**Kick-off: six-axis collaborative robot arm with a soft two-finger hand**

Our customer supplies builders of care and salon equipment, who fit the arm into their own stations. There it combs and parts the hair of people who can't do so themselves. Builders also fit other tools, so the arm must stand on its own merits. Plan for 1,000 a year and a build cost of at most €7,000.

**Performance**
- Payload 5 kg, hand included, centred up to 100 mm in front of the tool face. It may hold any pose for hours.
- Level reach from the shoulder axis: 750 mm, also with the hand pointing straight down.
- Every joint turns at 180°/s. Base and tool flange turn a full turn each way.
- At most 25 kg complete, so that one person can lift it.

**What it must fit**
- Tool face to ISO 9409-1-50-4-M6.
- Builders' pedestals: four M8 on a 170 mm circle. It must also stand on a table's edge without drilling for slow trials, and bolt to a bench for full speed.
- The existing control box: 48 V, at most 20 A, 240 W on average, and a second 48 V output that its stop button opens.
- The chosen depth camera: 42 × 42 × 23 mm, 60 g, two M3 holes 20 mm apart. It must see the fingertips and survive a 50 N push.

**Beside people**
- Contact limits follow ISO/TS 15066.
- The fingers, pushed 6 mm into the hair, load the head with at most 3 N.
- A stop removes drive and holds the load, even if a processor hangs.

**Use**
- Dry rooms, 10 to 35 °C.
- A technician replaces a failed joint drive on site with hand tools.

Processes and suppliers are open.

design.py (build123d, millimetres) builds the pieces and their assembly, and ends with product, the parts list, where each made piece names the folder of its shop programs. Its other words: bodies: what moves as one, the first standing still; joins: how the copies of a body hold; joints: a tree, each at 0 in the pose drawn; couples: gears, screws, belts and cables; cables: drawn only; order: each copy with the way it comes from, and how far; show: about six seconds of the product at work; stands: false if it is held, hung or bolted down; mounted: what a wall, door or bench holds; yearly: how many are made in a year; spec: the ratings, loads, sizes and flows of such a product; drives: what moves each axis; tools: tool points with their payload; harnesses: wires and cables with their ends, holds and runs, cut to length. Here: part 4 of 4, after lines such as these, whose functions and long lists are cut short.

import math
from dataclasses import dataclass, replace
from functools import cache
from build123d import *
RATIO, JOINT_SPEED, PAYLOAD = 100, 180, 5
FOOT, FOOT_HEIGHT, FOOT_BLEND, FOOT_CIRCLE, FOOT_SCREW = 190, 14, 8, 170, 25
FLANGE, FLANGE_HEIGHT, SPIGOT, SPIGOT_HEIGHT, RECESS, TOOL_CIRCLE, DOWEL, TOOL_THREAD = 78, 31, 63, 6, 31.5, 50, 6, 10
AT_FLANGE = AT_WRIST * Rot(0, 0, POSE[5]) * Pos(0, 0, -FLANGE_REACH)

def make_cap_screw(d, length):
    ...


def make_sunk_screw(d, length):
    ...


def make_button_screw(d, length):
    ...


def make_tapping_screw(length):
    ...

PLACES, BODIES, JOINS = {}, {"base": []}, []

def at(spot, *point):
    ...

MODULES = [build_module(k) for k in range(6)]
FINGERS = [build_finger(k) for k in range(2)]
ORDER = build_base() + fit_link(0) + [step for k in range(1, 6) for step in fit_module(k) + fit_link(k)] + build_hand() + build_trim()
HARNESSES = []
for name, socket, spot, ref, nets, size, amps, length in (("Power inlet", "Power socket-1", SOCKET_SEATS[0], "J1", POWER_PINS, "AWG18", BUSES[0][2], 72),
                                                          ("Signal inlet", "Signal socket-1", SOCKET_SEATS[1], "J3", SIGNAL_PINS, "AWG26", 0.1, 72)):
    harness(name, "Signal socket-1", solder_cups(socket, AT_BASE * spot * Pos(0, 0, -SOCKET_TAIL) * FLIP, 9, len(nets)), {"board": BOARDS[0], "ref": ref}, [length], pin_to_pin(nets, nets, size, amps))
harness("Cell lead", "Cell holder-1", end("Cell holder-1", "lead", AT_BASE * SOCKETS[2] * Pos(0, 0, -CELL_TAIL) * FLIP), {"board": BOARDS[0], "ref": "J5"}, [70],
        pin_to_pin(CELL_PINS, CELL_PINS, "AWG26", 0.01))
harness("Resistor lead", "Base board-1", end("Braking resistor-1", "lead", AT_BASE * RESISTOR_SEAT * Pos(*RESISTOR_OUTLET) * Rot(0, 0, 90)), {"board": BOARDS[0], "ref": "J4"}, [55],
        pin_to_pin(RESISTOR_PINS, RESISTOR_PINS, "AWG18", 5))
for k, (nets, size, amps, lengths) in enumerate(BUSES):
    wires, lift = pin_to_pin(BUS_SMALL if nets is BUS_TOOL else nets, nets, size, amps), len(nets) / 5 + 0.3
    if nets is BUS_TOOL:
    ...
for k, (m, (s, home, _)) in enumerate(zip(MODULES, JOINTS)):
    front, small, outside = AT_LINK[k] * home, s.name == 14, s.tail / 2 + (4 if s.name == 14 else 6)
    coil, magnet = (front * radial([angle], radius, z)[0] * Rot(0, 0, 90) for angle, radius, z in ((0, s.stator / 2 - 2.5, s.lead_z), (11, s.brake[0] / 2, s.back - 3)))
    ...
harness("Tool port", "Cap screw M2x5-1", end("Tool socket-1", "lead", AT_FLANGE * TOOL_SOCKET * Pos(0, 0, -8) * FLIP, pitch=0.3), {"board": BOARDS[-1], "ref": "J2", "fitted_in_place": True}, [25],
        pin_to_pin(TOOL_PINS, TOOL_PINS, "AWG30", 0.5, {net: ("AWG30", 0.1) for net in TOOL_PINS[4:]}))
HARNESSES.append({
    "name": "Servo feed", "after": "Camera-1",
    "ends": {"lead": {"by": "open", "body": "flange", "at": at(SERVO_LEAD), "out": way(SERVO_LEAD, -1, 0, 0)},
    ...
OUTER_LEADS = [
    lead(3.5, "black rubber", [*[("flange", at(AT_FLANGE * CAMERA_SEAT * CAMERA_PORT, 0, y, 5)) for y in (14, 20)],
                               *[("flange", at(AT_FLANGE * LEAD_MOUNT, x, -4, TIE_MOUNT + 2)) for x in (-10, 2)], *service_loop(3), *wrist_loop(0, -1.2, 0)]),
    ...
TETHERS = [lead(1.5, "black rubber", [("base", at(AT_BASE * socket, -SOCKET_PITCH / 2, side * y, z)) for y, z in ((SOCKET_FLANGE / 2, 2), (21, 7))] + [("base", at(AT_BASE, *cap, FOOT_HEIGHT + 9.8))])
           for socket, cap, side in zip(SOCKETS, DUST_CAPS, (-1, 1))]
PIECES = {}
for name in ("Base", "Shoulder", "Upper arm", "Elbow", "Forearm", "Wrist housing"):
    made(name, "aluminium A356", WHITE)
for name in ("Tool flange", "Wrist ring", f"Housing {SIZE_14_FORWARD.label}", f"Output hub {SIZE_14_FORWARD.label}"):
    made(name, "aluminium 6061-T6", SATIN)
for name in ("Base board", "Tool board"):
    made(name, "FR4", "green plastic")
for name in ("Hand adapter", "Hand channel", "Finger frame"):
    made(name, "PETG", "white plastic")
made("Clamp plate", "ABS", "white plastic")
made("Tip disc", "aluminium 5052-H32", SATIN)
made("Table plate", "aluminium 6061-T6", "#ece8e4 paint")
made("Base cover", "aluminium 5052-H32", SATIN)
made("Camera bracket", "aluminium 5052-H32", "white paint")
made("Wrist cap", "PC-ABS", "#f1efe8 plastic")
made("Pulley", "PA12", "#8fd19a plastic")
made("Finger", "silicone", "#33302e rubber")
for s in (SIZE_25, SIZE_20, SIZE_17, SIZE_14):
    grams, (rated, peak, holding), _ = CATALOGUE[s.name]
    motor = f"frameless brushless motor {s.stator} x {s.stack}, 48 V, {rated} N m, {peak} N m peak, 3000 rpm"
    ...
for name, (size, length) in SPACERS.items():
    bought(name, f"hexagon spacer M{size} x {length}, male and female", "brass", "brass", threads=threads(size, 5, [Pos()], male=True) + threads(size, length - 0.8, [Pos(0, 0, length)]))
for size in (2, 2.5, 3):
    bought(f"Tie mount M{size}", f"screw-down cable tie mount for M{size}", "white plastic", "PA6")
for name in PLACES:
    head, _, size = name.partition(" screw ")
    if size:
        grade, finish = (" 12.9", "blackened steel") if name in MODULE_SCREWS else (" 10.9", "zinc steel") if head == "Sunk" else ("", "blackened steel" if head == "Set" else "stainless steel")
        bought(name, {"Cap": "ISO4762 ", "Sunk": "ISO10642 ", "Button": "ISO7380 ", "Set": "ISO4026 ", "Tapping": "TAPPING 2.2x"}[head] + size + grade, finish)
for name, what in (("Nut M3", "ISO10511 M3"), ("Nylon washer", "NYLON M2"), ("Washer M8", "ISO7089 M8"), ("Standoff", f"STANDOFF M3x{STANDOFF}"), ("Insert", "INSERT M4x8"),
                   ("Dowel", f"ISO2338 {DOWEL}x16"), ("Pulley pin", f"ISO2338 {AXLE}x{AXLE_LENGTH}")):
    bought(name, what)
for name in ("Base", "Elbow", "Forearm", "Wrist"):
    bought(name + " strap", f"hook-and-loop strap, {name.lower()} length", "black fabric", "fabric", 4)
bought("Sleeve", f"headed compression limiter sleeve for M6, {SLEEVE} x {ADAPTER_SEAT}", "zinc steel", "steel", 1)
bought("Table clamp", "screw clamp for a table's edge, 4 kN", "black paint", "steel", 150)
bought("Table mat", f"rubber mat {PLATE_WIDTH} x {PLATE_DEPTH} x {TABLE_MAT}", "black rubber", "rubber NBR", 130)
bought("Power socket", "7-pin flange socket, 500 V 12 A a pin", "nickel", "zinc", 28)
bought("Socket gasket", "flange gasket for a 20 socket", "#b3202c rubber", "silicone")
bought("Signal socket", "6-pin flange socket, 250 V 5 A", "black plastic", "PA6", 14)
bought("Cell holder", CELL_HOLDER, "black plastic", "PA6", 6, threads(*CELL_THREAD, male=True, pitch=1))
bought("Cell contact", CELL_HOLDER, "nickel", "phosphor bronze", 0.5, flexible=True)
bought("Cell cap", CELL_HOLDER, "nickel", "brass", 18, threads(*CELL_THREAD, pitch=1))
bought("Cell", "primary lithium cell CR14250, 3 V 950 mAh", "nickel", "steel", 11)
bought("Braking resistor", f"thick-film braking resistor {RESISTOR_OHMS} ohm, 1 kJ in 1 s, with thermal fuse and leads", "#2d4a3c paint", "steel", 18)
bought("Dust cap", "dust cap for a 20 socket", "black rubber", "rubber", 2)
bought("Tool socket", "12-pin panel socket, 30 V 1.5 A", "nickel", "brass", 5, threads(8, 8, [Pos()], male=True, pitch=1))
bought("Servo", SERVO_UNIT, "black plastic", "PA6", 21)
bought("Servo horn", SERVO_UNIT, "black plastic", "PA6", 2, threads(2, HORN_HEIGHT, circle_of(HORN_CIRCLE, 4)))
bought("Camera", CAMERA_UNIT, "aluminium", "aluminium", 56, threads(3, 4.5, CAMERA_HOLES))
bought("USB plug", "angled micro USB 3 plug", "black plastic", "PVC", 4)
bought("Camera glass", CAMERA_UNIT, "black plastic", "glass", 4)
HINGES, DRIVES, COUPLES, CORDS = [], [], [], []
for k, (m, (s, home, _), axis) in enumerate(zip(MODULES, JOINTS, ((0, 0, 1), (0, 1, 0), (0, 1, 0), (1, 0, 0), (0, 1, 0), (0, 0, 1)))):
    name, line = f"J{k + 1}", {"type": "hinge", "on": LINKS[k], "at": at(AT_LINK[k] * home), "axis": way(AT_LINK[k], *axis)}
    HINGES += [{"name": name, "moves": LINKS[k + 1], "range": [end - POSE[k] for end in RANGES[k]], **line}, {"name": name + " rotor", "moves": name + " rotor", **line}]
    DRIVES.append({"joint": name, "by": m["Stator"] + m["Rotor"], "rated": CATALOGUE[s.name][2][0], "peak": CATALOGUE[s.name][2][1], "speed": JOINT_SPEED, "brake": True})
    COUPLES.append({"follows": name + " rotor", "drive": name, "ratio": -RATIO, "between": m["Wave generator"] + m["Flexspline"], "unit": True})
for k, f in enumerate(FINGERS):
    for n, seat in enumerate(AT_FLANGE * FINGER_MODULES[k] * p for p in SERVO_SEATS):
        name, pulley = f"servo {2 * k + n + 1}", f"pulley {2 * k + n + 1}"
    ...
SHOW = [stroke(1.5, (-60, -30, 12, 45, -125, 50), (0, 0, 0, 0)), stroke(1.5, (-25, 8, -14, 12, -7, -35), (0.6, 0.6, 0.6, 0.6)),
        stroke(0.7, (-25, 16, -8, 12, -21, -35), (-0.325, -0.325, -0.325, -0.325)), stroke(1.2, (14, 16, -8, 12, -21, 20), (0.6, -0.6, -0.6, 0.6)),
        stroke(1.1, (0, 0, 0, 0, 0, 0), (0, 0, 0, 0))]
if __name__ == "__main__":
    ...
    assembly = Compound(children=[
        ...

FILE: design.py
        *[spot * make_cap_screw(4, 8) for spot in PLACES["Cap screw M4x8"]],  # Cap screw M4x8
        *[spot * make_cap_screw(6, 12) for spot in PLACES["Cap screw M6x12"]],  # Cap screw M6x12
        *[spot * make_cap_screw(3, 8) for spot in PLACES["Cap screw M3x8"]],  # Cap screw M3x8
        *[spot * make_cap_screw(2.5, 10) for spot in PLACES["Cap screw M2.5x10"]],  # Cap screw M2.5x10
        *[spot * make_button_screw(2.5, 5) for spot in PLACES["Button screw M2.5x5"]],  # Button screw M2.5x5
        *[spot * make_tapping_screw(6.5) for spot in PLACES["Tapping screw 6.5"]],  # Tapping screw 6.5
        *[spot * make_tapping_screw(9.5) for spot in PLACES["Tapping screw 9.5"]],  # Tapping screw 9.5
        *[spot * make_tapping_screw(25) for spot in PLACES["Tapping screw 25"]],  # Tapping screw 25
        *[spot * make_button_screw(3, 8) for spot in PLACES["Button screw M3x8"]],  # Button screw M3x8
        *[spot * make_sunk_screw(4, 10) for spot in PLACES["Sunk screw M4x10"]],  # Sunk screw M4x10
        *[spot * make_sunk_screw(3, 8) for spot in PLACES["Sunk screw M3x8"]],  # Sunk screw M3x8
        *[spot * make_cap_screw(8, 25) for spot in PLACES["Cap screw M8x25"]],  # Cap screw M8x25
        *[spot * make_sunk_screw(3, 10) for spot in PLACES["Sunk screw M3x10"]],  # Sunk screw M3x10
        *[spot * make_sunk_screw(3, 12) for spot in PLACES["Sunk screw M3x12"]],  # Sunk screw M3x12
        *[spot * make_cap_screw(2, 5) for spot in PLACES["Cap screw M2x5"]],  # Cap screw M2x5
        *[spot * make_button_screw(3, 10) for spot in PLACES["Button screw M3x10"]],  # Button screw M3x10
        *[spot * make_cap_screw(6, 16) for spot in PLACES["Cap screw M6x16"]],  # Cap screw M6x16
    ])

product = {
    "name": "Six-axis collaborative robot arm with a soft two-finger hand",
    "yearly": 1000,
    "pieces": PIECES,
    "bodies": BODIES,
    "joins": JOINS,
    "joints": HINGES,
    "couples": COUPLES,
    "drives": DRIVES,
    "tools": [{"on": "Tool flange-1", "at": at(AT_FLANGE), "payload_kg": PAYLOAD}],  # with its centre up to 100 off the face, which asks 10.5 N m of J5
    "harnesses": HARNESSES,
    "cables": CORDS + TETHERS + OUTER_LEADS,
    "order": ORDER,
    "show": SHOW,
    "stands": False,
    "mounted": ["Table plate-1", "Table mat-1", "Table clamp-1", "Table clamp-2"],
    "spec": {"grams": 22000, "volts": 48, "watts": 240,
             "mates": [["Tool flange-1", f"PCD {TOOL_CIRCLE}"], ["Base-1", f"PCD {FOOT_CIRCLE}"]]},
}
